**Background**
Adult collectors of tin toys want a new wind-up tin robot that walks across a table and looks right on a shelf. It is sold as a gift in its own box. We expect to make 2,000 a year.

**Goals**
- It walks forward on its own feet with a side-to-side waddle, at about five steps a second, on a smooth hard tabletop.
- One winding lasts at least 10 seconds and takes no more than eight turns of the key.
- An adult winds it between finger and thumb. Turning the key the wrong way must break nothing.
- The key comes off for packing but stays on while the robot walks.
- Each arm can be set by hand to any angle, and stays there.
- It has the classic tin-toy look: coloured metal, with no screws showing.

**Constraints**
- With the key out and the arms hanging, it fits a gift box 80 mm wide, 65 mm deep and 170 mm high inside. The key is packed beside the head.
- Mass with the key: 120 g at most.
- The hand on the key is the only source of energy.
- Use is indoors and dry, with bare-hand handling.
- This is a premium product. Looks and a good walk come before the lowest cost, but the price must still suit a small series.
- The maker is a small workshop for sheet metal and small turned parts. The volume does not pay for blanking dies, and all assembly is by hand with simple fixtures.

---

**What the brief asks of the machine**

Five steps a second for 10 s is 50 steps from at most eight turns of the key. At about 118 g the robot weighs 1.16 N, so walking takes little force. The hand is the harsher load: I allow 10 N of push on the key.

**1. Walking: fixed legs with a moving strip inside each**

Wheels in the feet would roll without a waddle. Hinged legs could waddle, but the torso would then stand on two hip pins in thin sheet.

I fix the legs and hide a 0.5 mm steel strip in each. Its top hangs on a crank pin with 1 mm throw. A slot in it straddles the winding arbor, 14.4 mm lower. The prongs at its lower end are 77.4 mm below the arbor, so they sweep 2 × 77.4 / 14.4 = 10.75 mm, rise and fall 2 mm, and reach 0.9 mm below the feet. The two cranks are opposed, so the strips step in turn.

The raised side tips the robot about the far foot by roughly 0.9 / (15 + 27), or 1.2°. That is a waddle, not a fall.

**2. Gearing: five crank turns for one of the key**

With the cranks on the arbor itself, 6.5 turns would give 13 steps, over in 2.6 s. A 60-tooth wheel on a 12-leaf pinion gives 65 steps, or 13 s. Module 0.4 keeps the shafts only 14.4 mm apart.

**3. Mainspring and ratchet**

The spring is a strip 6.5 × 0.2 × 880 mm on a 6 mm core. It is formed to hold 0.4 turn of preload, so fully wound it gives 206,000 × 6.5 × 0.2³ × 43 / (12 × 880) ≈ 44 N mm. I design for 45. The mean bending stress is 6 × 45 / (6.5 × 0.2²) ≈ 1,040 MPa. The innermost coils run higher, at an estimated 1,250 MPa, so the strip is hardened after coiling.

The inner hook lies in a rebate of the core, which slips under it if the key is turned backward. A spring-steel disc with two pawls slips over the main wheel during winding and drives it afterwards.

**4. Torque at the cranks**

The working prong carries about 27/42 of the weight, 0.75 N, which takes 0.75 N mm at 1 mm throw. Dragging the other foot at a friction of 0.3 takes 0.124 N × 5.4 × 1 mm ≈ 0.67 N mm. Together that is 1.4 N mm. The spring offers 45 / 5 = 9 N mm fully wound and 5 N mm half wound, before friction. The last turn or so may be too weak to walk.

**5. Speed: a rocking pallet**

A fan 16 mm across on the fastest shaft, at 450 rpm, has a tip speed of 0.38 m/s. Its drag on 1 cm² is about 0.00001 N, far too little. Instead, an eight-tooth star wheel on that shaft rocks a pallet with a brass weight about 60 times a second, and the weight's inertia holds the speed down. The weight stands through a 7 mm hole in the frame, which limits its swing.

**6. Motor frame**

Two 0.5 mm steel plates stand 17 mm apart, joined by three folded bridges. Shafts run in plain oiled holes: 3.15 mm in 3.2 for the arbor, 3.95 in 4.0 for the crankshaft. At 30 and 150 rpm, ball bearings would add only cost and width.

**7. Skin: thin sheet and folded tabs**

An M1.6 thread has a pitch of 0.35 mm, so 0.25 mm sheet would not hold one full turn, and screws would show. Tabs through slots need neither screw nor solder. The shells are 0.25 mm DC01 steel, tinned and lacquered as flat blanks.

The floor is 0.5 mm thick, because it holds the motor against the hand. It is eight times as stiff as the shell sheet. When the key is pushed on, the arbor's shoulder meets the frame after 0.15 mm. If the frame gives 0.1 mm more, the right wall backs the arbor's end.

**8. Arms**

A 1.5 mm wire crosses the torso. On each side a coil spring pushes the arm against the wire's flattened end with 5.0 N/mm × 1.6 mm = 8 N. Friction at the spring's end is about 8 × 0.2 × 1.3 ≈ 2 N mm, and rubbing on the wire's end adds to it. An arm of about 4 g, with its centre 18 mm out, needs 0.7 N mm.

**9. Key**

The key is one piece of 1.2 mm sheet, with its shank closed to a split square socket. Socket and arbor taper 1 in 30, so a push wedges them. The two lobes of the bow have their centres 22 mm apart, so winding takes 45 / 22 ≈ 2 N at each.

**Making 2,000 a year**

- Flat blanks are laser cut, which needs no blanking dies.
- Chest, back, floor and legs are folded. Head, ears, lid, feet and arm shells are drawn, so they get rounded edges and room for trimming.
- The two gear wheels are hobbed in stacks. Both pinions are cut on their shafts, and their leaf ends are riveted over the smaller gear wheel and the star wheel.
- Arbor, crankshaft, spindles, pillar and weight are turned.
- The key's shank is closed over a tapered mandrel in its own fixture.
- Bought parts: four DIN 6799 clips (two 3.2, two 1.5) and one ISO 7089 M5 washer. There are no cables or hoses.

**Assembly and service**

1. Rivet the smaller gear wheel, star wheel, weight and pillar. Clip pawl disc, washer and main wheel on the arbor. Press the pallet on its spindle. Stand the shafts in the frame, clip the crankshaft, lay in the mainspring, close the plate, then hang and clip the strips.
2. Close each leg, tab it to its foot, add the sole and tab the leg to the floor.
3. Lower the motor, feeding the strips down the legs, and fold its tabs under the floor.
4. Join the head halves with the ears, and tab the head to the lid and the lid to the chest through the open back. Put in the shoulder wire, pinch it behind both walls and close the back.
5. Lower the torso over the motor and fold its tabs under the floor.
6. Add shoulder springs and arm plates, flatten the wire's ends and close the arms. Fit the key.

The tabs are not meant for repeated opening, so the motor is greased and oiled for life.

**Check against the brief**

- Waddle at five steps a second: to be tested. The gearing gives it at 30 rpm of the arbor, but the pallet sets the real speed, and its brass weight must be sized to suit. Forward drive: at a friction of 0.3 the prong grips with 0.3 × 0.75 = 0.22 N, against 0.12 N of drag.
- 10 s on one winding: to be tested. It is 13 s by gearing, and about 11 s if the last turn is too weak.
- Eight turns at most: met, 6.5.
- Winding between finger and thumb: met, about 2 N at each lobe of the key.
- Wrong-way turning: to be tested. The core slips under the hook, but the ratchet takes what the hand gives, and passes it to the train. Pawls and gear teeth have yet to be worked out for that torque.
- Key off for packing, on while walking: to be tested. The wedge should hold about 7 N.
- Arms at any angle: the right arm turns all round, and 2 N mm of friction should hold it against 0.7, to be tested. Missed on the left while the key is in, because its shank blocks the arm's path. With the key out the left arm turns freely. A question to the buyer, to be answered before release: may the left arm stop at the shank while the key is in? If not, the key must move to the back, with an angle drive whose size, mass and cost have yet to be worked out. The model still has the key on the left and no angle drive.
- Coloured metal, no screws showing: met.
- Box: met, 71 × 56 × 150 mm in 80 × 65 × 170 mm with the key out and the arms hanging. The key, 38 × 36 × 6 mm, fits in the 21 mm beside an ear.
- Mass: 118 g estimated from the volumes of the pieces, to be weighed. The skin takes 74 g, and motor, strips, wire and key 44 g. Only 2 g are left for tin, lacquer and grease. Sheet 3% too thick would use them up, so each batch of sheet must be chosen by weight.
- Hand as only energy source: met.
- Indoors, dry, bare hands: not shown. Plating and lacquer suit dry rooms, but the cut edges must be deburred and sealed.
- Cost: not costed. Drawing tools and hand assembly must be priced for 2,000 a year.

Weak spots: star wheel and pallet are plated and greased but not hardened, so they will wear first. Case-harden both, or work out their wear, before release. The lid's two rear tabs only locate the back, because nobody can reach them once it is closed. The 1.5 clips are made for shafts from 2 mm upward, and on the 1.9 mm crank pins they bear on a shoulder of only 0.2 mm. The 1.2 clip, made for 1.4 to 2 mm, must replace them, with a 1.2 mm groove; the model doesn't have it yet.

design.py (build123d, millimetres) builds the pieces and their assembly, and ends with product, the parts list, where each made piece names the folder of its shop programs. Its other words: bodies: what moves as one, the first standing still; joins: how the copies of a body hold; joints: a tree, each at 0 in the pose drawn; holds_by: the pair that keeps a setting, or hand, or load; stops: copies that meet at the end of a range; loops: pins that close a linkage; couples: gears, screws, belts and cables; followers: pushed along until they touch; springs: their two ends; order: each copy with the way it comes from, and how far; show: about six seconds of the product at work; comes_out: pulls right out; along: threaded on before the wire is fixed; pushed: stays until it is moved on; bends: pressed aside as the other moves; yearly: how many are made in a year; spec: the ratings, loads, sizes and flows of such a product; drives: what moves each axis; balances: it walks, flies, swims or balances. Part 1 of 2:

FILE: design.py
"""Key-wound tinplate robot: a pin walker with fixed leg shells, a spring motor and two friction arms."""
from functools import cache
from math import acos, asin, atan2, cos, degrees, hypot, pi, radians, sin, sqrt, tan

from build123d import *


TIN = 0.25
BEND = 0.25  # inside radius of lips and folds
FOLD = 0.125  # inside radius of tabs that are folded after fitting
PLAY = 0.125  # between a tab and each side of its slot
LIP_GAP = 0.15  # between a lip and the wall that it embraces
TAB_W, TAB_REACH, TAB_CORNER = 3, 2, 0.6
SHORT_REACH = 1.5
RUN_OUT = 4  # drawn forms run on past the trimmed rim

# Levels above the table
HEIGHT = 150
FOOT_TOP = 8
FLOOR_TOP = 57.5
FLOOR_T = 0.5  # the floor carries the motor against the hand on the key
WALL_TOP = 107
LID_TOP = 111.25

# Foot and sole
FOOT_L, FOOT_W, TOE_W = 55.5, 30, 14
TOE_R, FOOT_SIDE_R = 2.7, 14
SKIRT_TOP, FOOT_STEP, FOOT_DRAFT = 2.3, 0.9, 6
FOOT_EDGE_R, STEP_OUT_R, STEP_IN_R = 1, 0.9, 0.6
FOOT_TAB_W, FOOT_TAB_REACH, FOOT_TAB_AT = 5, 3, 0.7  # at a share of the long side

# Leg
LEG_X, LEG_Y = 17.25, 3
LEG_W, LEG_D = 8.5, 27.5
LEG_H = FLOOR_TOP - FLOOR_T - FOOT_TOP
LEG_TAB_Y = 8  # tabs through floor and foot
CLASP_W, CLASP_Z = 4, (7.4, 37.2)  # tabs of the channel round the cover
LEG_LIP, LEG_LIP_Z = 3.7, ((0, 5), (9.8, 34.6))
LIP_CORNER = 0.8

# Torso
TORSO_W, TORSO_D, RIDGE = 46, 37.5, 6.3
WALL_H = WALL_TOP - FLOOR_TOP - BEND - TIN  # up to the bend of the ledges
LEDGE, LEDGE_CORNER_GAP, LEDGE_RIDGE_GAP = 2.2, 2, 0.8  # the walls' tops are bent inward to carry the lid
TORSO_BEND = 0.5
CHEST_ANGLE = degrees(atan2(RIDGE, TORSO_W / 2))
KEY_HOLE_D = 9
BACK_TAB_Z = (5.5, 25, 44.5)
BACK_LIP, BACK_LIP_Z = 1.6, ((0.5, 3.5), (7.5, 23), (27, 42.5), (46.5, 48.5))
FLOOR_TAB_X, FLOOR_TAB_W, FLOOR_TAB_REACH = 17.5, 7, 5
FLOOR_LIP, FLOOR_LIP_FROM, FLOOR_LIP_TO, REAR_LIP_W = 2.4, 0.8, 13.3, 28

# Lid
LID_H = LID_TOP - WALL_TOP
LID_R, LID_RIM, LID_INSET, LID_NOSE_W = 0.75, 0.5, 0.55, 8
LID_TAB_X, LID_TAB_Y = 17, 11.3  # six are folded under the chest's ledges while the back is open; the rear two only locate the back
LID_FLAT_W, LID_FLAT_D = 27, 25.5

# Head and ears, from the lid upward
HEAD_H = HEIGHT - LID_TOP
HEAD_W, CHIN_D, BROW_D = 31, 28.2, 31.2
NECK_W, NECK_D, NECK_H, CHIN_H = 26, 25, 3.2, 5.6
NECK_R, CHIN_R, BROW_R = 2.5, 3, 4.8  # upright edges
CROWN_R, CROWN_SIDE_R = 55, 110  # the crown's curve from the front and from the side
CROWN_EDGE_R, JAW_R, THROAT_R = 4.4, 2.2, 1
NECK_TAB_W, NECK_TAB_REACH = 3.8, 3  # folded under the lid
EAR_D, EAR_H, EAR_EDGE_R, EAR_Z = 13.2, 3.4, 1.2, 21.75
EAR_TAB_W = 3.4
EAR_SLOT_AT, EAR_SLOT_W, EAR_SLOT_L = 6.55, 1.1, 4

# Arms, from the shoulder rod; the forearm from the elbow
ROD_Y, ROD_Z = 1, 102
WIRE_D, WIRE_HOLE_D = 1.5, 1.6
ROD_FLAT_T, ROD_FLAT_L = 0.7, 2.2  # flattened ends of hard-drawn wire
ROD_PINCH_T, ROD_PINCH_L = 0.7, 1.5  # a pinch behind each wall takes the spring's thrust and brakes the rod
SHOULDER_GAP = 5.5
ARM_X = TORSO_W / 2 + SHOULDER_GAP + TIN  # rim of the arm shell
ARM_W, ARM_TOP, UPPER_ARM, ELBOW_ANGLE = 12.6, 7, 15, 45
CUFF_AT, WRIST_AT, WRIST_W, HAND_AT, HAND_D = 13.8, 19, 4, 24, 14.4
ARM_H, ARM_CORNER_R, ARM_EDGE_R = 6.75, 2, 1.3
ARM_TAPER_FROM, ARM_TAPER_R = 6, 100
DIMPLE_R, DIMPLE_DEPTH = 7, 0.5
ARM_TAB_W, ARM_TAB_DOWN, HAND_TAB_ANGLE, ARM_NOTCH_W = 3.5, 8, 70, 5
ARM_LIP, WRIST_GAP_AT, WRIST_GAP_W = 2, 15.5, 4.5
COIL_D, COIL_WIRE, COIL_TURNS, COIL_FREE = 3, 0.45, 5, 7.1  # 8 N, for 2.5 N mm of friction against the arm's 0.7
LEFT_ARM_POSE, RIGHT_ARM_POSE = -22.5, 6.5

# Key: one piece of sheet, its shank closed to a split square tube
KEY_POSE = 24
KEY_X, KEY_L, KEY_T = 16.8, 37.5, 1.2
BOW_SPAN, LOBE_R, BOW_WEB = 35.4, 6.7, 34
SHANK_L, SEAM_W, KEY_NECK_L, KEY_NECK_R, HOLLOW_L = 16.5, 0.4, 3.5, 3, 5
KEY_SQUARE, KEY_SQUARE_L = 2.5, 6.4  # mates with a 2.5 mm square winding arbor
KEY_TAPER, KEY_WEDGE = 1 / 30, 0.06  # a push of 10 N wedges the key so far up the taper; the split shank springs and holds 7 N
SOCKET_DEPTH, SOCKET_R, SOCKET_LEAD_IN = 6.5, 0.3, 0.3

# Motor frame, from the arbor: x rearward, y up, z toward the key
ARBOR_Y, ARBOR_Z = 4.5, 77.5
STEEL = 0.5
FRAME_GAP = 17
FRAME_BASE = FLOOR_TOP - ARBOR_Z
FRAME_FRONT, FRAME_STEP, FRAME_TOP, FRAME_CORNER_R = -21.5, 3.5, 19, 1.5
CAGE_R, BRIDGE_W, CAGE_BRIDGE_Y, FRONT_BRIDGE_Y = 12.5, 7, -1.5, 13  # three bridges join the plates; two of them cage the spring
FRAME_TAB_X, FRAME_TAB_REACH = (-8, 8), 2.5
RIB, HUB_R, WINDOW_R = 3, 4.5, 1.5  # three windows in each plate lighten it and let the oil in; the ribs between them guide the coils
END_SHAKE = 0.15  # at each plate
FRAME_SHOULDER = FRAME_GAP / 2 - END_SHAKE
LEAD_IN = 0.3

# Train: 5 turns of the crank and 15 of the star wheel for one of the arbor
# Teeth, pallet faces, pawls, coils and the strips' holes are greased, and the shafts run oiled in the plates
MODULE, SHIFT, BACKLASH, PRESSURE_ANGLE = 0.4, 0.4, 0.06, 20
MAIN_TEETH, CRANK_TEETH, SECOND_TEETH, PINION_TEETH = 60, 12, 30, 10
SHAFT_D, SHAFT_HOLE_D = 3.95, 4
PINION_L, PINION_OVERHANG = 3, 0.5  # both pinions are cut on their shafts
SECOND_HOLE_D, STAR_HOLE_D, STUB_BITE = 4.8, 3.8, 0.05  # the stubs of a pinion's leaves bite into its wheel, and are riveted over it
RIVET_H, RIVET_FLARE, RIVET_STEM_L, RIVET_PLAY = 0.3, 0.6, 0.5, 0.05
SPINDLE_D, PIVOT_HOLE_D, PIVOT_D, PIVOT_CONE = 3, 1.5, 1.45, 0.5
PIVOT_L, SHORT_PIVOT_L = 3, 2  # long pivots stand through the frame in the assembly nest; the plate takes the shafts one after another
PALLET_DISTANCE = 8
CRANK_AT = (0, MODULE * (MAIN_TEETH + CRANK_TEETH) / 2)
STAR_AT = (-MODULE * (SECOND_TEETH + PINION_TEETH) / 2, CRANK_AT[1])
PALLET_AT = (STAR_AT[0] - PALLET_DISTANCE, CRANK_AT[1])

# Arbor, ratchet and mainspring: the key winds clockwise
JOURNAL_HOLE_D, JOURNAL_D = 3.2, 3.15
CORE_D, CORE_LEAD_IN, ARBOR_SQUARE, SQUARE_CORNER_D = 6, 0.5, 4, 5.2
CATCH_DEPTH, CATCH_EDGE = 1, 0.35  # a rebate in the core takes the spring's hook, and slips under it if the key is turned backward
ARBOR_FROM, ARBOR_TO, ARBOR_LEAD_IN = -22.5, 22.3, 0.85  # the far wall backs the arbor when the key is pushed on
GROOVE_D, GROOVE_W, SHAFT_CLIP_D, SHAFT_CLIP_T = 3.2, 0.65, 7, 0.6  # mates with an E-clip DIN 6799 - 3.2
WASHER_D, WASHER_HOLE_D, WASHER_T = 10, 5.3, 1  # ISO 7089 M5, between pawl disc and main wheel
MAIN_WHEEL_T, WHEEL_PLAY = 0.8, 0.05
PAWL_T, PAWL_DISC_D = 0.2, 24  # the disc covers all the coils, and keeps them between itself and the plate
PAWL_IN, PAWL_OUT, PAWL_ARC, PAWL_SLIT, PAWL_RISE = 7, 9, 50, 0.5, 15
RATCHET_SLOTS, RATCHET_PLAY = 8, 0.3
SPRING_T, SPRING_W, SPRING_PLAY = 0.2, 6.5, 0.25  # strip, 880 long; coiled solid on the core it gives 45 N mm, at 1250 MPa at most
SPRING_HALF_TURNS, SPRING_OUTER_R, SPRING_HOOK_R, SPRING_TAIL, SPRING_LOOP = 36, 11.8, 0.5, 8, 320
SPRING_PRELOAD = 4  # each half turn is formed so many degrees more open than it sits
WINDING_TURNS = 6.5  # until the spring is coiled up
PILLAR_D, POST_L = 3, 11  # the spring's loop swivels on the pillar's post, which also leads the plate on
STUD_HOLE_D, STUD_D, STUD_HEAD_D = 2, 1.95, 2.8  # the riveted ends of pillar and weight, and the post
ARBOR_POSE = KEY_POSE - 45
CORE_FROM = FRAME_SHOULDER - SPRING_W - 2 * SPRING_PLAY
SPRING_Z = CORE_FROM + SPRING_PLAY
PAWL_Z = CORE_FROM - PAWL_T
WASHER_Z = PAWL_Z - WASHER_T
MAIN_WHEEL_Z = WASHER_Z - WHEEL_PLAY - MAIN_WHEEL_T
GROOVE_Z = MAIN_WHEEL_Z - GROOVE_W
CRANK_PINION_Z = MAIN_WHEEL_Z + MAIN_WHEEL_T + PINION_OVERHANG - PINION_L
STAR_PINION_Z = CRANK_PINION_Z - (STEEL + PINION_L) / 2

# Governor: the star wheel rocks a weighted pallet
STAR_T, STAR_TEETH, STAR_TIP_R, STAR_ROOT_R, STAR_LAND, STAR_GULLET = 0.8, 8, 5.3, 3.2, 3, 12  # land and gullet in degrees
STAR_POSE = 21
PALLET_T, PALLET_SPAN, PALLET_DIP = 1.5, 2.5, 0.6  # the noses stand so many teeth apart
ENTRY_SLOPE, EXIT_SLOPE, NOSE_RELIEF = 44, 56, 10  # from each nose's path; neither face locks under a friction of 0.85
PALLET_FACE, PALLET_BACK, PALLET_HUB, PALLET_TAIL = 3, 2.4, 2.2, 6
PALLET_HOLE_D, PALLET_SEAT_D, PALLET_SHANK_D, KNURL_DEPTH = 2.4, 2.42, 2.3, 0.1  # pressed on a knurl, up to the spindle's shoulder
WEIGHT_D, WEIGHT_L, BANKING_HOLE_D = 5, 10, 7  # the weight stands through a hole in the frame, which banks the pallet
PALLET_Z = STAR_PINION_Z - (STAR_T + PALLET_T) / 2
WEIGHT_AT = (PALLET_AT[0], PALLET_AT[1] - PALLET_TAIL)
PALLET_SWING = 2 * degrees(asin((BANKING_HOLE_D - WEIGHT_D) / 4 / PALLET_TAIL))

# Cranks and walking strips: the prongs rise 2, sweep 11 and reach 0.9 below the feet
THROW, CRANK_PIN_D, CRANK_HOLE_D, CRANK_END = 1, 1.9, 2, 16.8  # both pins lie within the shaft's diameter, so it passes straight through the plates
CRANK_COLLAR_D, CRANK_COLLAR_L = 4.7, 0.8
STRIP_X, STRIP_W, STRIP_HEAD_W, STRIP_PLAY = 15, 4.5, 7, 0.1
PRONG_W, PRONG_L, PRONG_PITCH, PRONG_REACH = 1.6, 2.5, 5.4, 0.9
STRIP_L = ARBOR_Z + CRANK_AT[1] - THROW + PRONG_REACH  # crank pin to the prongs' tips
FOOT_SLOT_W, FOOT_SLOT_L = 1.3, 25  # guides the strip
FLOOR_SLOT_W, FLOOR_SLOT_L, SOLE_SLOT_W, SOLE_SLOT_L = 1.6, 20, 14, 40  # these only let it pass
PIN_GROOVE_D, PIN_GROOVE_W, STRIP_CLIP_D, STRIP_CLIP_T = 1.5, 0.45, 4, 0.4  # mates with an E-clip DIN 6799 - 1.5

X, Y, Z = Vector(1, 0, 0), Vector(0, 1, 0), Vector(0, 0, 1)
UP = (Align.CENTER, Align.CENTER, Align.MIN)
SIDES = (1, -1)


def radial(radius, angle):
    return Vector(radius * cos(radians(angle)), radius * sin(radians(angle)))


def outline(corners):
    """A face through corners (x, y) or (x, y, radius)."""
    points, turns = [Vector(c[0], c[1]) for c in corners], []
    for k, corner in enumerate(corners):
        here, radius = points[k], corner[2] if len(corner) > 2 else 0
        back, on = (points[k - 1] - here).normalized(), (points[(k + 1) % len(points)] - here).normalized()
        half = acos(back.dot(on)) / 2
        crest = here + (back + on).normalized() * radius * (1 / sin(half) - 1) if radius else None
        turns.append((here + back * radius / tan(half), crest, here + on * radius / tan(half)))
    edges = []
    for (start, crest, end), following in zip(turns, turns[1:] + turns[:1]):
        if crest is not None:
            edges.append(Edge.make_three_point_arc(start, crest, end))
        if (following[0] - end).length > 1e-6:
            edges.append(Edge.make_line(end, following[0]))
    face = Face(Wire(edges))
    return face if face.normal_at().Z > 0 else -face


def bent(points, t=TIN, r=BEND):
    """The section of sheet t thick whose middle follows points, bent at inside radius r."""
    points = [Vector(*p) for p in points]
    ways = [(b - a).normalized() for a, b in zip(points, points[1:])]
    faces = {1: [], -1: []}
    for point, before, after in zip(points, ways[:1] + ways, ways + ways[-1:]):
        mitre = Z.cross(before + after) / (1 + before.dot(after))
        turn = before.cross(after).Z
        for side in SIDES:
            spot = point + mitre * (side * t / 2)
            faces[side].append((spot.X, spot.Y, 0 if abs(turn) < 1e-9 else r if turn * side > 0 else r + t))
    return outline(faces[1] + faces[-1][::-1])


def tab_length(through=TIN, reach=TAB_REACH, angle=90, t=TIN, r=FOLD):
    """A tab's length while it is still straight."""
    return through + t / 2 + reach - (r + t / 2) * (2 * tan(radians(angle) / 2) - radians(angle))


def tab(at, out, over, folded, width=TAB_W, through=TIN, reach=TAB_REACH, angle=90, t=TIN, r=FOLD, corner=TAB_CORNER):
    """A tab that leaves a sheet's edge along out, passes through another piece and is folded toward over."""
    knee = Vector(through + t / 2, 0)
    if folded:
        tip = knee + radial(reach, angle)
        path = [(-t, 0), (knee.X, 0), (tip.X, tip.Y)]
    else:
        tip = Vector(tab_length(through, reach, angle, t, r), 0)
        path = [(-t, 0), (tip.X, 0)]
    with BuildPart() as strip:
        extrude(bent(path, t, r), width / 2, both=True)
        if corner:
            ends = [e for e in strip.edges() if abs(e.length - t) < 1e-6 and hypot(e.center().X - tip.X, e.center().Y - tip.Y) < 1e-4]
            fillet(ends, corner)
    return Plane(at, x_dir=out, z_dir=out.cross(over)) * strip.part


def round_tab_length(d):
    """A tab on a round wall narrows as it folds inward, so it starts a little shorter."""
    return tab_length(reach=SHORT_REACH) - SHORT_REACH**2 / (d - TIN)


def round_tab(d, width, aim, folded):
    """A tab on the rim of a round wall d across, folded toward its axis."""
    wall, knee = (d - TIN) / 2, -1.5 * TIN
    angle = degrees(width / wall)
    path = [(wall, 0), (wall, knee), (wall - SHORT_REACH, knee)] if folded else [(wall, 0), (wall, -round_tab_length(d))]
    with BuildPart() as clasp:
        revolve(Plane.XZ * bent(path, r=FOLD), Axis.Z, angle)
    return Rot(Z=aim - angle / 2) * clasp.part


def lip(at, out, over, width, height, corner=LIP_CORNER, t=TIN):
    """A lip bent up square at a sheet's edge; height counts from the sheet's outer face."""
    return tab(at, out, over, True, width, BEND, height - t / 2, t=t, r=BEND, corner=corner)


def pan(outer, inner, rim):
    """A drawn shell: the metal between two forms, trimmed on the rim plane."""
    with BuildPart() as shell:
        add(outer)
        add(inner, mode=Mode.SUBTRACT)
        split(bisect_by=rim)
    return shell.part


def sector(inner, outer, start, end):
    """A piece of a ring, between two angles."""
    with BuildSketch() as ring:
        with BuildLine():
            for radius in (inner, outer):
                CenterArc((0, 0), radius, start, end - start)
            for angle in (start, end):
                Line(radial(inner, angle), radial(outer, angle))
        make_face()
    return ring.sketch


# Feet

FOOT_RIM = 2 * TIN  # the rim stands on the sole, and the sole on the folded tabs
FOOT_CORNERS = [(FOOT_W / 2, 0, FOOT_SIDE_R), (TOE_W / 2, FOOT_L / 2, TOE_R), (-TOE_W / 2, FOOT_L / 2, TOE_R),
                (-FOOT_W / 2, 0, FOOT_SIDE_R), (-TOE_W / 2, -FOOT_L / 2, TOE_R), (TOE_W / 2, -FOOT_L / 2, TOE_R)]
LEG_TABS = [(x, side * LEG_TAB_Y) for x in (LEG_W / 2 - TIN / 2, -LEG_W / 2 - TIN / 2) for side in SIDES]
SLOT_W, SLOT_L = TIN + 2 * PLAY, TAB_W + 2 * PLAY


def foot_tabs():
    """The middle of the skirt at each tab, and the way into the foot."""
    places = []
    for across in SIDES:
        for along in SIDES:
            widest, toe = Vector(across * FOOT_W / 2, 0), Vector(across * TOE_W / 2, along * FOOT_L / 2)
            inward = Z.cross(toe - widest).normalized() * (across * along)
            places.append((widest + (toe - widest) * FOOT_TAB_AT + inward * TIN / 2, inward))
    return places


def notch(at, inward, width, depth=2):
    """The cut in a sheet's edge that lets a tab pass."""
    with BuildSketch() as gap:
        with Locations(Location(at + inward * (TIN / 2 + PLAY), degrees(atan2(inward.Y, inward.X)))):
            Rectangle(depth, width, align=(Align.MAX, Align.CENTER))
    return gap.sketch


@cache
def foot_forms():
    with BuildPart() as form:
        extrude(Pos(Z=-RUN_OUT) * outline(FOOT_CORNERS), RUN_OUT + SKIRT_TOP)
        extrude(form.faces().sort_by(Axis.Z)[-1], FOOT_STEP, taper=45)
        extrude(form.faces().sort_by(Axis.Z)[-1], FOOT_TOP - SKIRT_TOP - FOOT_STEP, taper=FOOT_DRAFT)
        for level, radius in ((FOOT_TOP, FOOT_EDGE_R), (SKIRT_TOP, STEP_OUT_R), (SKIRT_TOP + FOOT_STEP, STEP_IN_R)):
            fillet(form.edges().filter_by_position(Axis.Z, level - 0.01, level + 0.01), radius)
    return form.part, form.part.solid().offset_3d(None, -TIN)


def make_foot(folded=True):
    with BuildPart() as foot:
        add(pan(*foot_forms(), Plane.XY.offset(FOOT_RIM)))
        for at, inward in foot_tabs():
            add(tab(at + Z * FOOT_RIM, -Z, inward, folded, FOOT_TAB_W, reach=FOOT_TAB_REACH))
        with BuildSketch(Plane.XY.offset(FOOT_TOP)):
            with Locations(*LEG_TABS):
                Rectangle(SLOT_W, SLOT_L)
            with Locations((STRIP_X - LEG_X, 0)):
                Rectangle(FOOT_SLOT_W, FOOT_SLOT_L)
        extrude(amount=-TIN, mode=Mode.SUBTRACT)
    return foot.part


def make_sole():
    with BuildPart() as sole:
        with BuildSketch():
            add(outline(FOOT_CORNERS))
            for at, inward in foot_tabs():
                add(notch(at, inward, FOOT_TAB_W + 2 * PLAY), mode=Mode.SUBTRACT)
            SlotOverall(SOLE_SLOT_L, SOLE_SLOT_W, rotation=90, mode=Mode.SUBTRACT)  # the prongs step through this opening
        extrude(amount=TIN)
    return sole.part


# Legs

LEG_SECTION = [(-LEG_W / 2, TIN / 2 - LEG_D / 2), (LEG_W / 2 - TIN / 2, TIN / 2 - LEG_D / 2),
               (LEG_W / 2 - TIN / 2, LEG_D / 2 - TIN / 2), (-LEG_W / 2, LEG_D / 2 - TIN / 2)]
LEG_ENDS = [(0, -1, TIN), (LEG_H, 1, FLOOR_T)]  # level, way, and the sheet that the tabs pass
LEG_COVER_D = LEG_D + 2 * (LIP_GAP - BEND)  # flat between the lips


def make_leg_channel(folded=True):
    with BuildPart() as channel:
        extrude(bent(LEG_SECTION), LEG_H)
        for side in SIDES:
            for z in CLASP_Z:
                add(tab((-LEG_W / 2, side * (LEG_D - TIN) / 2, z), -X, Y * -side, folded, CLASP_W))
            for z, way, sheet in LEG_ENDS:
                add(tab(((LEG_W - TIN) / 2, side * LEG_TAB_Y, z), Z * way, -X, folded, through=sheet))
    return channel.part


def make_leg_cover(folded=True):
    with BuildPart() as cover:
        with BuildSketch(Plane.YZ):
            Rectangle(LEG_COVER_D, LEG_H, align=(Align.CENTER, Align.MIN))
            for side in SIDES:
                for z in CLASP_Z:
                    add(notch(Vector(side * (LEG_D - TIN) / 2, z), X * -side, CLASP_W + 2 * PLAY), mode=Mode.SUBTRACT)
        extrude(amount=-TIN)
        for side in SIDES:
            for low, high in LEG_LIP_Z:
                add(lip((-TIN / 2, side * LEG_COVER_D / 2, (low + high) / 2), Y * side, X, high - low, LEG_LIP))
            for z, way, sheet in LEG_ENDS:
                add(tab((-TIN / 2, side * LEG_TAB_Y, z), Z * way, -X, folded, through=sheet))
    return cover.part


# Torso

def pentagon(width, depth, inset=0):
    """The plan of a box with a ridged front: rear corner, front corner, ridge, and back up the other side."""
    slope = tan(radians(CHEST_ANGLE))
    half, ridge = width / 2 - inset, -depth / 2 - width / 2 * slope + inset / cos(radians(CHEST_ANGLE))
    return [(-half, depth / 2 - inset), (-half, ridge + half * slope), (0, ridge), (half, ridge + half * slope), (half, depth / 2 - inset)]


def on_chest(x, inset=TIN / 2):
    """The place in the chest's wall at x, and the way into the torso."""
    ridge = pentagon(TORSO_W, TORSO_D, inset)[2][1]
    return Vector(x, ridge + abs(x) * tan(radians(CHEST_ANGLE))), radial(1, 90 + CHEST_ANGLE * x / abs(x))


BACK_Y = (TORSO_D - TIN) / 2
BACK_W = TORSO_W + 2 * (LIP_GAP - BEND)  # flat between the lips
CHEST_SECTION = [(x, min(y, TORSO_D / 2 - TIN)) for x, y in pentagon(TORSO_W, TORSO_D, TIN / 2)]
LID_LINE = LID_INSET + TIN / 2  # middle of the lid's rim, from the walls' outer faces
CHEST_LID_TABS = [on_chest(side * LID_TAB_X, LID_LINE) for side in SIDES] + [
    (Vector(side * (TORSO_W / 2 - LID_LINE), end * LID_TAB_Y), X * -side) for side in SIDES for end in SIDES]
BACK_LID_TABS = [(Vector(side * LID_TAB_X, TORSO_D / 2 - LID_LINE), -Y) for side in SIDES]
BACK_LEDGE_W = TORSO_W - 2 * (LEDGE + TIN)
BACK_LEDGES = [(-BACK_LEDGE_W / 2, -LID_TAB_X - SLOT_L / 2), (SLOT_L / 2 - LID_TAB_X, LID_TAB_X - SLOT_L / 2),
               (LID_TAB_X + SLOT_L / 2, BACK_LEDGE_W / 2)]  # they slide in under the lid, past its rear tabs
CHEST_FLOOR_TABS = [on_chest(side * FLOOR_TAB_X) for side in SIDES]
BACK_FLOOR_TABS = [(Vector(side * FLOOR_TAB_X, BACK_Y), -Y) for side in SIDES]


def chest_ledges():
    """The middle of each ledge's root, the way into the torso, and its length."""
    corners, ledges = [Vector(*p) for p in CHEST_SECTION], []
    gaps = (TIN, LEDGE_CORNER_GAP, LEDGE_RIDGE_GAP, LEDGE_CORNER_GAP, TIN)
    for k in range(len(corners) - 1):
        way = (corners[k + 1] - corners[k]).normalized()
        start, end = corners[k] + way * gaps[k], corners[k + 1] - way * gaps[k + 1]
        ledges.append(((start + end) / 2, Z.cross(way), (end - start).length))
    return ledges


def make_chest(folded=True):
    with BuildPart() as chest:
        extrude(bent(CHEST_SECTION, r=TORSO_BEND), WALL_H)
        for at, inward, length in chest_ledges():
            add(lip(at + Z * WALL_H, Z, inward, length, LEDGE))
        for at, inward in CHEST_LID_TABS:
            extrude(Pos(Z=WALL_H) * notch(at, inward, SLOT_L), LEDGE, mode=Mode.SUBTRACT)
        for at, inward in CHEST_FLOOR_TABS:
            add(tab(at, -Z, inward, folded, FLOOR_TAB_W, FLOOR_T, FLOOR_TAB_REACH))
        for x, y in (CHEST_SECTION[0], CHEST_SECTION[-1]):
            for z in BACK_TAB_Z:
                add(tab((x, y, z), Y, X * -x / abs(x), folded, reach=SHORT_REACH))
        with BuildSketch(Plane.YZ):
            with Locations((ROD_Y, ROD_Z - FLOOR_TOP)):
                Circle(WIRE_HOLE_D / 2)
        extrude(amount=TORSO_W, both=True, mode=Mode.SUBTRACT)
        with BuildSketch(Plane.YZ):
            with Locations((ARBOR_Y, ARBOR_Z - FLOOR_TOP)):
                Circle(KEY_HOLE_D / 2)
        extrude(amount=TORSO_W, mode=Mode.SUBTRACT)
    return chest.part


def make_back(folded=True):
    with BuildPart() as back:
        with BuildSketch(Plane.XZ):
            Rectangle(BACK_W, WALL_H, align=(Align.CENTER, Align.MIN))
            for side in SIDES:
                for z in BACK_TAB_Z:
                    add(notch(Vector(side * (TORSO_W - TIN) / 2, z), X * -side, SLOT_L), mode=Mode.SUBTRACT)
        extrude(amount=TIN / 2, both=True)
        for side in SIDES:
            for low, high in BACK_LIP_Z:
                add(lip((side * BACK_W / 2, 0, (low + high) / 2), X * side, -Y, high - low, BACK_LIP, TAB_CORNER))
        for left, right in BACK_LEDGES:
            add(lip(((left + right) / 2, 0, WALL_H), Z, -Y, right - left, LEDGE))
        for at, inward in BACK_FLOOR_TABS:
            add(tab((at.X, 0, 0), -Z, inward, folded, FLOOR_TAB_W, FLOOR_T, SHORT_REACH))
    return back.part


FLOOR_INSET = BEND - LIP_GAP


def floor_lips():
    """The middle of each lip's root, the way out of the floor, and its width."""
    front = [on_chest(side * (FLOOR_LIP_FROM + FLOOR_LIP_TO) / 2, FLOOR_INSET) for side in SIDES]
    width = (FLOOR_LIP_TO - FLOOR_LIP_FROM) / cos(radians(CHEST_ANGLE))
    return [(at, -inward, width) for at, inward in front] + [(Vector(0, TORSO_D / 2 - FLOOR_INSET), Y, REAR_LIP_W)]


def floor_plan():
    with BuildSketch() as plan:
        add(outline([(x, y, TORSO_BEND) for x, y in pentagon(TORSO_W, TORSO_D, FLOOR_INSET)]))
        for at, inward in CHEST_FLOOR_TABS + BACK_FLOOR_TABS:
            add(notch(at, inward, FLOOR_TAB_W + 2 * PLAY), mode=Mode.SUBTRACT)
        for side in SIDES:  # slots for the legs' tabs, the strips and the motor's tabs
            with Locations(*[(side * (LEG_X + x), LEG_Y + y) for x, y in LEG_TABS]):
                Rectangle(SLOT_W, SLOT_L, mode=Mode.SUBTRACT)
            with Locations((side * STRIP_X, ARBOR_Y)):
                Rectangle(FLOOR_SLOT_W, FLOOR_SLOT_L, mode=Mode.SUBTRACT)
            with Locations(*[(side * (FRAME_GAP + STEEL) / 2, ARBOR_Y + x) for x in FRAME_TAB_X]):
                Rectangle(STEEL + 2 * PLAY, SLOT_L, mode=Mode.SUBTRACT)
    return plan.sketch


def make_floor():
    with BuildPart() as floor:
        extrude(floor_plan(), FLOOR_T)
        for at, out, width in floor_lips():
            add(lip(at + Z * FLOOR_T / 2, out, Z, width, FLOOR_LIP, t=FLOOR_T))
    return floor.part


NECK_TABS = [(0, end * (NECK_D - TIN) / 2) for end in SIDES]


@cache
def lid_forms():
    """Outer and inner form: a faceted core, grown by the radius of the lid's edges."""
    inset = LID_INSET + LID_R
    eave = [Vector(*p) for p in pentagon(TORSO_W, TORSO_D, inset) if p[0]] + [on_chest(side * LID_NOSE_W / 2, inset)[0] for side in SIDES]
    flat = [Vector(across * LID_FLAT_W / 2, end * LID_FLAT_D / 2, LID_H - LID_R) for across in SIDES for end in SIDES]
    with BuildPart() as core:
        ConvexPolyhedron([point + Z * z for point in eave for z in (-RUN_OUT, LID_RIM)] + flat)
    return [core.part.solid().offset_3d(None, radius) for radius in (LID_R, LID_R - TIN)]


def make_lid(folded=True):
    with BuildPart() as lid:
        add(pan(*lid_forms(), Plane.XY))
        for at, inward in CHEST_LID_TABS:
            add(tab(at, -Z, inward, folded, reach=SHORT_REACH))
        for at, inward in BACK_LID_TABS:
            add(tab(at, -Z, inward, False, reach=SHORT_REACH))
        with BuildSketch():
            with Locations(*NECK_TABS):
                Rectangle(NECK_TAB_W + 2 * PLAY, SLOT_W)
        extrude(amount=LID_H + 1, mode=Mode.SUBTRACT)
    return lid.part


# Head

@cache
def head_form(inset):
    """Head and neck in one; the two halves meet on the plane of the ears."""
    sink = inset * tan(radians(22.5))
    rows = [(-RUN_OUT, NECK_W, NECK_D, NECK_R), (NECK_H + sink, NECK_W, NECK_D, NECK_R),
            (CHIN_H + sink, HEAD_W, CHIN_D, CHIN_R), (HEAD_H + 1, HEAD_W, BROW_D, BROW_R)]
    with BuildPart() as form:
        for z, width, depth, radius in rows:
            with BuildSketch(Plane.XY.offset(z)):
                RectangleRounded(width - 2 * inset, depth - 2 * inset, radius - inset)
        loft(ruled=True)
        with BuildSketch(Plane((0, 0, HEAD_H - CROWN_R), x_dir=Y, z_dir=Z)):
            with Locations((0, CROWN_R - CROWN_SIDE_R)):
                Circle(CROWN_SIDE_R - inset)
            Rectangle(2 * BROW_D, 2 * CROWN_R, align=(Align.CENTER, Align.MIN), mode=Mode.INTERSECT)
        revolve(axis=Axis((0, 0, HEAD_H - CROWN_R), Y), revolution_arc=180, mode=Mode.INTERSECT)
        fillet(form.faces().sort_by(Axis.Z)[-1].edges(), CROWN_EDGE_R - inset)
        for level, radius in ((CHIN_H + sink, JAW_R - inset), (NECK_H + sink, THROAT_R + inset)):
            fillet([e for e in form.edges() if abs((e @ 0).Z - level) + abs((e @ 1).Z - level) < 1e-3], radius)
    return form.part


def make_head_half(folded=True):
    with BuildPart() as half:
        add(pan(head_form(0), head_form(TIN), Plane.XZ))
        split(bisect_by=Plane.XY)
        add(tab(NECK_TABS[1], -Z, Y, folded, NECK_TAB_W, reach=NECK_TAB_REACH))
        with BuildSketch(Plane.YZ):
            with Locations((-EAR_SLOT_AT, EAR_Z)):
                Rectangle(EAR_SLOT_W, EAR_SLOT_L)
        extrude(amount=HEAD_W, both=True, mode=Mode.SUBTRACT)
    return half.part


def ear_form(inset):
    with BuildPart() as form:
        with Locations((0, 0, -RUN_OUT)):
            Cylinder(EAR_D / 2 - inset, RUN_OUT + EAR_H - inset, align=UP)
        fillet(form.edges().sort_by(Axis.Z)[-1], EAR_EDGE_R - inset)
    return form.part


def make_ear(folded=True):
    with BuildPart() as ear:
        add(pan(ear_form(0), ear_form(TIN), Plane.XY))
        for aim in (0, 180):
            add(round_tab(EAR_D, EAR_TAB_W, aim, folded))
    return ear.part


# Arms: x rearward on the left arm, y up the upper arm, z outward

ALONG_FOREARM = radial(1, -90 - ELBOW_ANGLE)
ACROSS_FOREARM = Z.cross(ALONG_FOREARM)


def forearm(along, across=0):
    return Vector(0, -UPPER_ARM) + ALONG_FOREARM * along + ACROSS_FOREARM * across


ARM_TABS = [(Vector(side * (ARM_W - TIN) / 2, -ARM_TAB_DOWN), X * -side) for side in SIDES]
HAND_TAB_AIMS = [side * HAND_TAB_ANGLE - 90 - ELBOW_ANGLE for side in SIDES]


def arm_plan(inset):
    mitre = ARM_W / 2 * tan(radians(ELBOW_ANGLE / 2))
    edges = [[Vector(side * ARM_W / 2, ARM_TOP), forearm(-side * mitre, side * ARM_W / 2), forearm(CUFF_AT, side * ARM_W / 2),
              forearm(WRIST_AT, side * WRIST_W / 2)] for side in SIDES]
    with BuildSketch() as plan:
        add(outline([(p.X, p.Y) for p in edges[0] + edges[1][::-1]]))
        with Locations(Location(forearm(HAND_AT), 90 - ELBOW_ANGLE)):
            Circle(HAND_D / 2)
        fillet([v for v in plan.vertices() if abs((Vector(v) - forearm(HAND_AT)).dot(ACROSS_FOREARM)) > 1], ARM_CORNER_R)
        if inset:
            offset(amount=-inset)
    return plan.sketch


@cache
def arm_form(inset):
    lengthwise = Plane(forearm(0), x_dir=ALONG_FOREARM, z_dir=-ACROSS_FOREARM)
    axis = Vector(ARM_TAPER_FROM, ARM_H - ARM_TAPER_R)
    palm = degrees(acos((HAND_AT - ARM_TAPER_FROM) / ARM_TAPER_R))
    with BuildPart() as form:
        extrude(Pos(Z=-RUN_OUT) * arm_plan(inset), RUN_OUT + ARM_H - inset)
        with BuildSketch(lengthwise):  # the arm thins toward the hand
            with Locations(axis):
                add(sector(ARM_TAPER_R - inset, ARM_TAPER_R + ARM_H, 70, 90))
        extrude(amount=3 * ARM_W, both=True, mode=Mode.SUBTRACT)
        walls = [f for f in form.faces() if abs(f.normal_at().Z) < 1e-3]
        fillet([e for f in walls for e in f.edges() if min((e @ 0).Z, (e @ 1).Z) > 0], ARM_EDGE_R - inset)
        with Locations(lengthwise.from_local_coords(axis + radial(ARM_TAPER_R + DIMPLE_R - DIMPLE_DEPTH, palm))):
            Sphere(DIMPLE_R + inset, rotation=(90, 0, 0), mode=Mode.SUBTRACT)
    return form.part


def make_left_arm_shell(folded=True):
    with BuildPart() as shell:
        add(pan(arm_form(0), arm_form(TIN), Plane.XY))
        for at, inward in ARM_TABS:
            add(tab(at, -Z, inward, folded, ARM_TAB_W))
        for aim in HAND_TAB_AIMS:
            add(Pos(forearm(HAND_AT)) * round_tab(HAND_D, ARM_TAB_W, aim, folded))
    return shell.part


def make_right_arm_shell(folded=True):
    with BuildPart() as shell:
        mirror(make_left_arm_shell(folded), about=Plane.YZ)
    return shell.part


@cache
def arm_plate_form(inset):
    with BuildPart() as form:
        extrude(Pos(Z=inset - TIN) * arm_plan(inset - TIN - LIP_GAP), ARM_LIP + RUN_OUT)
        fillet(form.edges().group_by(Axis.Z)[0], BEND + TIN - inset)
    return form.part


def lip_gaps(depth=2):
    """The plate's lip is broken at the wrist and at the shell's tabs."""
    with BuildSketch() as gaps:
        with Locations(Location(forearm(WRIST_GAP_AT), 90 - ELBOW_ANGLE)):
            Rectangle(WRIST_GAP_W, ARM_W + 2 * depth)
        add(arm_plan(BEND - LIP_GAP + 0.05), mode=Mode.SUBTRACT)
        for at, inward in ARM_TABS:
            add(notch(at, inward, ARM_NOTCH_W, depth))
        for aim in HAND_TAB_AIMS:
            add(notch(forearm(HAND_AT) + radial(HAND_D / 2 - 1.5 * TIN, aim), -radial(1, aim), ARM_NOTCH_W, depth))
    return gaps.sketch


def make_left_arm_plate():
    with BuildPart() as plate:
        add(pan(arm_plate_form(0), arm_plate_form(TIN), -Plane.XY.offset(ARM_LIP)))
        extrude(lip_gaps(), ARM_LIP + 1, both=True, mode=Mode.SUBTRACT)
        Hole(WIRE_HOLE_D / 2)
    return plate.part


def make_right_arm_plate():
    with BuildPart() as plate:
        mirror(make_left_arm_plate(), about=Plane.YZ)
    return plate.part


ROD_FLATS = [(ARM_X, ROD_FLAT_L, ROD_FLAT_T), (TORSO_W / 2 - TIN - ROD_PINCH_L, ROD_PINCH_L, ROD_PINCH_T)]


def make_shoulder_rod(flattened=True):
    with BuildPart() as rod:
        Cylinder(WIRE_D / 2, 2 * (ARM_X + ROD_FLAT_L))
        for start, length, thickness in ROD_FLATS if flattened else ():
            with Locations(*[(0, 0, side * (start + length / 2)) for side in SIDES]):
                Cylinder(WIRE_D, length, mode=Mode.SUBTRACT)
                Box(pi * WIRE_D**2 / 4 / thickness, thickness, length)
    return rod.part


def make_shoulder_spring():
    """The coil's envelope at its fitted length."""
    with BuildPart() as spring:
        Cylinder(COIL_D / 2, SHOULDER_GAP, align=UP)
        Cylinder(COIL_D / 2 - COIL_WIRE, SHOULDER_GAP, align=UP, mode=Mode.SUBTRACT)
    return spring.part


# Key: z along the shank from the socket's mouth, the bow in the plane XZ, the seam toward +y

def key_square(x):
    """Across the flats of the arbor's tapered square."""
    return KEY_SQUARE + (ARBOR_TO - KEY_SQUARE_L / 2 - x) * KEY_TAPER


SOCKET = [(z, key_square(KEY_X + min(z, SOCKET_DEPTH) + KEY_WEDGE)) for z in (0, SOCKET_DEPTH, SHANK_L)]


def diamonds(rows):
    """A loft through squares that stand on their corners: (z, across flats, corner radius)."""
    with BuildPart() as bar:
        for z, across, radius in rows:
            with BuildSketch(Plane.XY.offset(z)):
                RectangleRounded(across, across, radius, rotation=45)
        loft(ruled=True)
    return bar.part


def trough(across, wall, top=None):
    """The section of the shank while it is still open, filled; wall is 0 for its inside."""
    flat, radius = across - 2 * SOCKET_R, SOCKET_R + wall
    corner = flat / sqrt(2)
    top = top or flat + (SOCKET_R + KEY_T / 2) * pi / 2 - SEAM_W / 2
    knee = (corner + radius, -radius * tan(pi / 8), radius)
    return outline([(0, -corner - radius * sqrt(2), radius), knee, (knee[0], top), (-knee[0], top), (-knee[0], *knee[1:])])


def shank_trough(wall, top=None):
    with BuildPart() as form:
        loft([Pos(Z=z) * trough(across, wall, top) for z, across in SOCKET], ruled=True)
    return form.part


def neck_trough(wall):
    """The shank's trough runs out into the bow."""
    section = Pos(Z=SHANK_L) * trough(SOCKET[-1][1], wall, KEY_T)
    rise = KEY_T / 2 - trough(SOCKET[-1][1], 0).bounding_box().min.Y
    return Solid.extrude(section, Vector(0, rise, HOLLOW_L) * 1.5)


def bow_plan():
    lobe, neck = Vector(BOW_SPAN / 2 - LOBE_R, KEY_L - LOBE_R), Vector(trough(SOCKET[-1][1], KEY_T).bounding_box().max.X, SHANK_L + KEY_NECK_L)
    way = neck - lobe
    touch = lobe + radial(LOBE_R - 0.01, degrees(atan2(way.Y, way.X) + acos(LOBE_R / way.length)))
    edge = [(neck.X, SHANK_L, 0), (neck.X, neck.Y, KEY_NECK_R), (touch.X, touch.Y, 0), (lobe.X, BOW_WEB, 0)]
    with BuildSketch() as bow:
        add(outline(edge + [(-x, y, r) for x, y, r in edge[::-1]]))
        with Locations(*[(side * lobe.X, lobe.Y) for side in SIDES]):
            Circle(LOBE_R)
        fillet(bow.vertices().filter_by_position(Axis.Y, BOW_WEB - 0.01, BOW_WEB + 0.01), 1)
    return bow.sketch


def make_key(closed=True):
    mouth = SOCKET[0][1]
    with BuildPart() as key:
        add(neck_trough(KEY_T))
        split(bisect_by=Plane.XZ.offset(-KEY_T / 2))
        extrude(Plane.XZ * bow_plan(), KEY_T / 2, both=True)
        add(neck_trough(0), mode=Mode.SUBTRACT)
        if closed:
            add(diamonds([(z, across + 2 * KEY_T, SOCKET_R + KEY_T) for z, across in SOCKET]))
            add(diamonds([(z, across, SOCKET_R) for z, across in SOCKET]), mode=Mode.SUBTRACT)
            add(diamonds([(0, mouth + 2 * SOCKET_LEAD_IN, SOCKET_R + SOCKET_LEAD_IN), (1.5 * SOCKET_LEAD_IN, mouth - SOCKET_LEAD_IN, SOCKET_R / 2)]), mode=Mode.SUBTRACT)
            Box(SEAM_W, KEY_HOLE_D, SHANK_L, align=(Align.CENTER, Align.MIN, Align.MIN), mode=Mode.SUBTRACT)
        else:
            add(shank_trough(KEY_T))
            add(shank_trough(0, KEY_HOLE_D), mode=Mode.SUBTRACT)
    return key.part


# Motor frame

LOOP_R = (STUD_HOLE_D + SPRING_T) / 2
PILLAR_AT = (SPRING_TAIL, -SPRING_OUTER_R - LOOP_R)
BEARINGS = [((0, 0), JOURNAL_HOLE_D), (CRANK_AT, SHAFT_HOLE_D), (STAR_AT, PIVOT_HOLE_D), (PALLET_AT, PIVOT_HOLE_D), (PILLAR_AT, STUD_HOLE_D)]
BRIDGES = [(Vector(side * CAGE_R, CAGE_BRIDGE_Y), X * side) for side in SIDES] + [(Vector(FRAME_FRONT, FRONT_BRIDGE_Y), -X)]  # inner face, and the way out
STEEL_TAB = dict(t=STEEL, r=STEEL / 2, reach=FRAME_TAB_REACH)


def frame_plan(rim):
    """A plate that reaches rim beyond the bridges' inner faces, with its windows."""
    edge, front, reach = CAGE_R + rim, FRAME_FRONT - rim, CAGE_R - STEEL - RIB
    corners = [(-edge, FRAME_BASE), (edge, FRAME_BASE), (edge, FRAME_TOP), (front, FRAME_TOP), (front, FRAME_STEP)]
    spine, eaves, sill, boss = SHAFT_HOLE_D / 2, CRANK_AT[1] - RIB, FRAME_BASE + RIB, Vector(PILLAR_AT) + Vector(-RIB, RIB)
    windows = [[(side * spine, HUB_R / 2), (side * reach, HUB_R / 2), (side * reach, eaves), (side * spine, eaves)] for side in SIDES]
    windows.append([(-reach, -HUB_R), (-reach, sill), (boss.X, sill), (boss.X, boss.Y), (reach, boss.Y), (reach, -HUB_R)])
    with BuildSketch() as plan:
        add(outline([(x, y, FRAME_CORNER_R) for x, y in corners] + [(-edge, FRAME_STEP, STEEL)]))
        for window in windows:
            add(outline([(x, y, WINDOW_R) for x, y in window]), mode=Mode.SUBTRACT)
        with Locations(WEIGHT_AT):
            Circle(BANKING_HOLE_D / 2, mode=Mode.SUBTRACT)
    return plan.sketch


def make_motor_frame(folded=True):
    with BuildPart() as frame:
        extrude(frame_plan(-STEEL), -STEEL)
        for at, out in BRIDGES:
            add(tab(at - out * STEEL - Z * STEEL / 2, out, Z, True, BRIDGE_W, STEEL, FRAME_GAP + STEEL / 2, t=STEEL, r=STEEL, corner=0))
            add(tab(at + out * STEEL / 2 + Z * FRAME_GAP, Z, -out, folded, through=STEEL, **STEEL_TAB))
        for x in FRAME_TAB_X:
            add(tab((x, FRAME_BASE, -STEEL / 2), -Y, Z, folded, through=FLOOR_T, **STEEL_TAB))
        for at, d in BEARINGS:
            with Locations(at):
                Hole(d / 2)
    return frame.part


def make_motor_plate(folded=True):
    with BuildPart() as plate:
        with BuildSketch():
            add(frame_plan(STEEL))
            with Locations(*[at + out * STEEL for at, out in BRIDGES]):
                Rectangle(2 * (STEEL + PLAY), SLOT_L, mode=Mode.SUBTRACT)
        extrude(amount=STEEL)
        for x in FRAME_TAB_X:
            add(tab((x, FRAME_BASE, STEEL / 2), -Y, -Z, folded, through=FLOOR_T, **STEEL_TAB))
        for at, d in BEARINGS:
            with Locations(at):
                Hole(d / 2)
    return plate.part


def stepped(steps, lead_in=0):
    """A turned piece of steps (diameter, from, to), with a lead-in at both ends."""
    with BuildPart() as bar:
        for d, low, high in steps:
            with Locations((0, 0, low)):
                Cylinder(d / 2, high - low, align=UP)
        if lead_in:
            ends = bar.edges().filter_by(GeomType.CIRCLE).sort_by(Axis.Z)
            chamfer([ends[0], ends[-1]], lead_in)
    return bar.part


def stud(through, riveted):
    """The steps of a stud under z = 0 that is riveted through a sheet."""
    if riveted:
        return [(STUD_HEAD_D, -through - RIVET_H, -through), (STUD_HOLE_D, -through, 0)]
    return [(STUD_D, -(through * STUD_HOLE_D**2 + RIVET_H * STUD_HEAD_D**2) / STUD_D**2, 0)]


PILLAR_L = FRAME_GAP / 2 + CORE_FROM  # its shoulder lies level with the pawl disc


def pillar_steps(riveted):
    return stud(STEEL, riveted) + [(PILLAR_D, 0, PILLAR_L), (STUD_D, PILLAR_L, PILLAR_L + POST_L)]

def make_pillar(riveted=True):
    with BuildPart() as pillar:
        add(stepped(pillar_steps(riveted)))
        chamfer(pillar.edges().filter_by(GeomType.CIRCLE).sort_by(Axis.Z)[-1], PIVOT_CONE)
    return pillar.part


# Arbor, ratchet and mainspring

ARBOR_STEPS = [(JOURNAL_D, ARBOR_FROM, -FRAME_SHOULDER), (SHAFT_D, -FRAME_SHOULDER, WASHER_Z), (SQUARE_CORNER_D, WASHER_Z, CORE_FROM),
               (CORE_D, CORE_FROM, FRAME_SHOULDER), (JOURNAL_D, FRAME_SHOULDER, ARBOR_TO)]
KEY_SQUARE_FROM = ARBOR_TO - KEY_SQUARE_L
CATCH_FLOOR = CORE_D / 2 - CATCH_DEPTH


def clip_groove(d, width):
    """What a clip's groove takes out of a shaft, from z = 0 upward."""
    with BuildPart() as ring:
        Cylinder(d, width, align=UP)
        Hole(d / 2)
    return ring.part


def make_arbor():
    with BuildPart() as key_end:
        with Locations((0, 0, KEY_SQUARE_FROM)):
            Cylinder(JOURNAL_D, KEY_SQUARE_L, align=UP)
        for z in (KEY_SQUARE_FROM, ARBOR_TO):
            with BuildSketch(Plane.XY.offset(z)):
                Rectangle(key_square(z), key_square(z))
        loft(mode=Mode.SUBTRACT)
    with BuildPart() as arbor:
        add(stepped(ARBOR_STEPS, ARBOR_LEAD_IN))
        chamfer(arbor.edges().filter_by(GeomType.CIRCLE).group_by(SortBy.RADIUS)[-1].sort_by(Axis.Z)[-1], CORE_LEAD_IN)
        add(key_end.part, mode=Mode.SUBTRACT)
        with BuildSketch(Plane.XY.offset(WASHER_Z)):
            Circle(CORE_D)
            Rectangle(ARBOR_SQUARE, ARBOR_SQUARE, mode=Mode.SUBTRACT)
        extrude(amount=CORE_FROM - WASHER_Z, mode=Mode.SUBTRACT)
        with BuildSketch(Plane.XY.offset(CORE_FROM)):
            crest = CORE_D / 2 + CATCH_EDGE
            Polygon((0, CATCH_FLOOR), (CORE_D, CATCH_FLOOR), (CORE_D, crest), (-2 * CATCH_EDGE, crest), (0, crest - 2 * CATCH_EDGE), align=None)
        extrude(amount=FRAME_SHOULDER - CORE_FROM, mode=Mode.SUBTRACT)
        add(Pos(Z=GROOVE_Z) * clip_groove(GROOVE_D, GROOVE_W), mode=Mode.SUBTRACT)
    return arbor.part


def e_clip(groove, d, thickness):
    with BuildPart() as clip:
        with BuildSketch():
            Circle(d / 2)
            Circle(groove / 2, mode=Mode.SUBTRACT)
            Rectangle(d, 0.85 * groove, align=(Align.MIN, Align.CENTER), mode=Mode.SUBTRACT)
        extrude(amount=thickness)
    return clip.part


def make_shaft_clip():
    return e_clip(GROOVE_D, SHAFT_CLIP_D, SHAFT_CLIP_T)


def make_spacing_washer():
    with BuildPart() as washer:
        Cylinder(WASHER_D / 2, WASHER_T, align=UP)
        Hole(WASHER_HOLE_D / 2)
    return washer.part


PAWL_HOLE = ARBOR_SQUARE + 0.15
PAWL_BEND_R = 4 * PAWL_T


def pawl_disc_plan():
    """The disc with the windows that its two pawls stand in."""
    with BuildSketch() as plan:
        Circle(PAWL_DISC_D / 2)
        RectangleRounded(PAWL_HOLE, PAWL_HOLE, 0.3, mode=Mode.SUBTRACT)
        with PolarLocations(0, 2):
            add(sector(PAWL_IN - PAWL_SLIT, PAWL_OUT + PAWL_SLIT, -3, PAWL_ARC + 4), mode=Mode.SUBTRACT)
    return plan.sketch


def pawl_plan():
    return sector(PAWL_IN, PAWL_OUT, -6, PAWL_ARC)


def make_pawl_disc():
    root = Vector(0, PAWL_T / 2)
    section = bent([(-2 * PAWL_SLIT, root.Y), (0, root.Y), tuple(root + radial(PAWL_DISC_D, -PAWL_RISE))[:2]], PAWL_T, PAWL_BEND_R)
    with BuildPart() as pawl:
        extrude(Pos(Z=root.Y) * Rot(X=-PAWL_RISE) * pawl_plan(), WASHER_T, both=True)
        extrude(Plane.YZ * section, PAWL_DISC_D / 2, mode=Mode.INTERSECT)
    with BuildPart() as disc:
        extrude(pawl_disc_plan(), PAWL_T)
        with PolarLocations(0, 2):
            add(pawl.part)
    return disc.part


def mainspring_path():
    """Start, heading and moves of the strip's middle, from the hook outward: (length, 0) or (radius, angle)."""
    eye, tip = (CORE_D + SPRING_T) / 2, CATCH_FLOOR + WHEEL_PLAY
    knee = degrees(asin((SPRING_HOOK_R - SPRING_T / 2) / (eye - SPRING_HOOK_R)))
    growth = (SPRING_OUTER_R - eye) / SPRING_HALF_TURNS
    moves = [((eye - SPRING_HOOK_R) * cos(radians(knee)) - tip, 0), (SPRING_HOOK_R, 90 + knee), (eye, 180 - knee - ARBOR_POSE)]
    moves += [(eye + k * growth, 180) for k in range(1, SPRING_HALF_TURNS + 1)]
    moves += [(SPRING_TAIL, 0), (LOOP_R, -SPRING_LOOP)]
    return Vector(SPRING_T / 2, tip).rotate(Axis.Z, ARBOR_POSE), 90 + ARBOR_POSE, moves


def make_mainspring():
    """Drawn let down. Its eye hugs the arbor's core, and its loop the pillar, which draws the coils away from the crankshaft."""
    start, heading, moves = mainspring_path()
    with BuildPart() as spring:
        with BuildSketch():
            with BuildLine():
                ends = []
                for side in SIDES:
                    here, way = start + radial(side * SPRING_T / 2, heading + 90), heading
                    first = here
                    for size, angle in moves:
                        if angle:
                            here = JernArc(here, radial(1, way), size - side * SPRING_T / 2 * angle / abs(angle), angle) @ 1
                        else:
                            here = Line(here, here + radial(size, way)) @ 1
                        way += angle
                    ends.append((first, here))
                for a, b in zip(*ends):
                    Line(a, b)
            make_face()
        extrude(amount=SPRING_W)
    return spring.part


# Train

def gear(teeth, shift):
    """An involute spur gear with a tooth on +x."""
    pitch_r, alpha = MODULE * teeth / 2, radians(PRESSURE_ANGLE)
    base_r, tip_r, root_r = pitch_r * cos(alpha), pitch_r + MODULE * (1 + shift), pitch_r + MODULE * (shift - 1.25)
    thickness = MODULE * (pi / 2 + 2 * shift * tan(alpha)) - BACKLASH

    def half_angle(radius):
        roll = acos(min(base_r / radius, 1))
        return degrees(thickness / (2 * pitch_r) + tan(alpha) - alpha - tan(roll) + roll)

    low = max(base_r, root_r)
    radii, step = (low, (low + tip_r) / 2, tip_r), 360 / teeth
    edges = []
    for k in range(teeth):
        for side in SIDES:
            edges.append(Edge.make_three_point_arc(*[radial(r, k * step + side * half_angle(r)) for r in radii]))
            if low > root_r:
                edges.append(Edge.make_line(*[radial(r, k * step + side * half_angle(low)) for r in (root_r, low)]))
        edges.append(Edge.make_three_point_arc(*[radial(tip_r, k * step + side * half_angle(tip_r)) for side in (-1, 0, 1)]))
        edges.append(Edge.make_three_point_arc(*[radial(root_r, k * step + a) for a in (half_angle(low), step / 2, step - half_angle(low))]))
    face = Face(Wire(edges))
    return face if face.normal_at().Z > 0 else -face


MAIN_WHEEL_POSE = 180 / MAIN_TEETH  # a gap faces the crank's pinion
PAWL_TIP = degrees(atan2(sin(radians(PAWL_ARC)) * cos(radians(PAWL_RISE)) + PAWL_T / 2 * sin(radians(PAWL_RISE)) / PAWL_IN, cos(radians(PAWL_ARC))))
PAWL_ENTRY = (WASHER_T + WHEEL_PLAY) / tan(radians(PAWL_RISE))  # from the pawl's bend to the line where it enters the wheel


def ratchet_slots():
    """A pawl drives on the slot's radial wall and lies on its rear edge, which keeps it from diving through the wheel."""
    with BuildSketch() as slot:
        add(sector(PAWL_IN - 1.5 * RATCHET_PLAY, PAWL_OUT + RATCHET_PLAY, 0, PAWL_TIP))
        Rectangle(PAWL_DISC_D, 2 * PAWL_ENTRY, mode=Mode.SUBTRACT)
    with BuildSketch() as slots:
        with PolarLocations(0, RATCHET_SLOTS, ARBOR_POSE - MAIN_WHEEL_POSE):
            add(slot.sketch)
    return slots.sketch


def make_main_wheel():
    with BuildPart() as wheel:
        extrude(gear(MAIN_TEETH, -SHIFT), MAIN_WHEEL_T)
        extrude(ratchet_slots(), MAIN_WHEEL_T, mode=Mode.SUBTRACT)
        Hole(SHAFT_HOLE_D / 2)
    return wheel.part


def make_second_wheel():
    with BuildPart() as wheel:
        extrude(gear(SECOND_TEETH, -SHIFT), STEEL)
        Hole(SECOND_HOLE_D / 2)
    return wheel.part


def leaf_steps(teeth, z, hole, wheel, riveted):
    """A pinion's leaves from z upward; under them the stubs that carry a wheel, and their ends, riveted or still straight."""
    d, length = (hole + RIVET_FLARE, RIVET_H) if riveted else (hole - RIVET_PLAY, RIVET_STEM_L)
    return [(d, z - wheel - length, z - wheel), (hole + STUB_BITE, z - wheel, z), (MODULE * (teeth + 2 + 2 * SHIFT), z, z + PINION_L)]


CRANK_LEAVES = (CRANK_TEETH, CRANK_PINION_Z, SECOND_HOLE_D, STEEL)
STAR_LEAVES = (PINION_TEETH, STAR_PINION_Z, STAR_HOLE_D, STAR_T)


def leaves(teeth, z, hole, wheel, riveted):
    steps = leaf_steps(teeth, z, hole, wheel, riveted)
    with BuildPart() as pinion:
        add(stepped(steps[:2]))
        extrude(Pos(Z=steps[0][1]) * gear(teeth, SHIFT), z - steps[0][1], mode=Mode.INTERSECT)
        extrude(Pos(Z=z) * gear(teeth, SHIFT), PINION_L)
    return pinion.part


LOWER_PIVOT = (PIVOT_D, -FRAME_SHOULDER - PIVOT_L, -FRAME_SHOULDER)
PINION_STEPS = [LOWER_PIVOT, (SPINDLE_D, -FRAME_SHOULDER, FRAME_SHOULDER), (PIVOT_D, FRAME_SHOULDER, FRAME_SHOULDER + PIVOT_L)]
SPINDLE_STEPS = [LOWER_PIVOT, (PALLET_SHANK_D, -FRAME_SHOULDER, PALLET_Z), (PALLET_SEAT_D, PALLET_Z, PALLET_Z + PALLET_T),
                 (SPINDLE_D, PALLET_Z + PALLET_T, FRAME_SHOULDER), (PIVOT_D, FRAME_SHOULDER, FRAME_SHOULDER + SHORT_PIVOT_L)]


def make_pinion(riveted=True):
    """The star wheel's pinion, in one with its spindle."""
    with BuildPart() as pinion:
        add(stepped(PINION_STEPS, PIVOT_CONE))
        add(leaves(*STAR_LEAVES, riveted))
    return pinion.part


def make_spindle():
    return stepped(SPINDLE_STEPS, PIVOT_CONE)


def make_star_wheel():
    step = 360 / STAR_TEETH
    tooth = [(STAR_TIP_R, -STAR_LAND / 2), (STAR_TIP_R, STAR_LAND / 2), (STAR_ROOT_R, (step - STAR_GULLET) / 2), (STAR_ROOT_R, (step + STAR_GULLET) / 2)]
    with BuildPart() as wheel:
        with BuildSketch():
            Polygon(*[radial(radius, k * step + angle) for k in range(STAR_TEETH) for radius, angle in tooth], align=None)
        extrude(amount=STAR_T)
        Hole(STAR_HOLE_D / 2)
    return wheel.part


def horn(side, slope):
    """Back, nose and heel of the upper (1) or lower (-1) horn. The teeth come from above, and meet the face from nose to heel."""
    nose = Vector(PALLET_DISTANCE, 0) + radial(STAR_TIP_R - PALLET_DIP, 180 - side * PALLET_SPAN * 180 / STAR_TEETH)
    lift = degrees(atan2(nose.Y, nose.X)) + side * 90
    back, heel = nose + radial(PALLET_BACK, lift + NOSE_RELIEF), nose + radial(PALLET_FACE, lift - slope)
    return [(back.X, back.Y, 0.4), (nose.X, nose.Y), (heel.X, heel.Y, 0.4)]


def pallet_plan():
    upper, lower, tail = horn(1, ENTRY_SLOPE), horn(-1, EXIT_SLOPE), -PALLET_TAIL - PALLET_HUB
    return outline([(PALLET_HUB, 3, 2), *upper, (PALLET_HUB, upper[-1][1] + 0.5, 2), (-PALLET_HUB, 1, 3), (-PALLET_HUB, tail, 2), (PALLET_HUB, tail, 2), *lower])


def make_pallet():
    with BuildPart() as pallet:
        extrude(pallet_plan(), PALLET_T)
        with Locations((0, 0, PALLET_T)):
            CounterSinkHole(PALLET_HOLE_D / 2, PALLET_HOLE_D / 2 + LEAD_IN, counter_sink_angle=90)
        with Locations((0, -PALLET_TAIL)):
            Hole(STUD_HOLE_D / 2)
    return pallet.part


def weight_steps(riveted):
    return stud(PALLET_T, riveted) + [(WEIGHT_D, 0, WEIGHT_L)]


def make_weight(riveted=True):
    return stepped(weight_steps(riveted))


# Cranks and walking strips

CRANK_SHOULDER = STRIP_X - STEEL / 2 - STRIP_PLAY
PIN_GROOVE_Z = STRIP_X + STEEL / 2 + STRIP_PLAY
CRANK_GROOVE_Z = -FRAME_GAP / 2 - STEEL - END_SHAKE - GROOVE_W
CRANK_COLLAR = (CRANK_COLLAR_D, -FRAME_SHOULDER, CRANK_COLLAR_L - FRAME_SHOULDER)
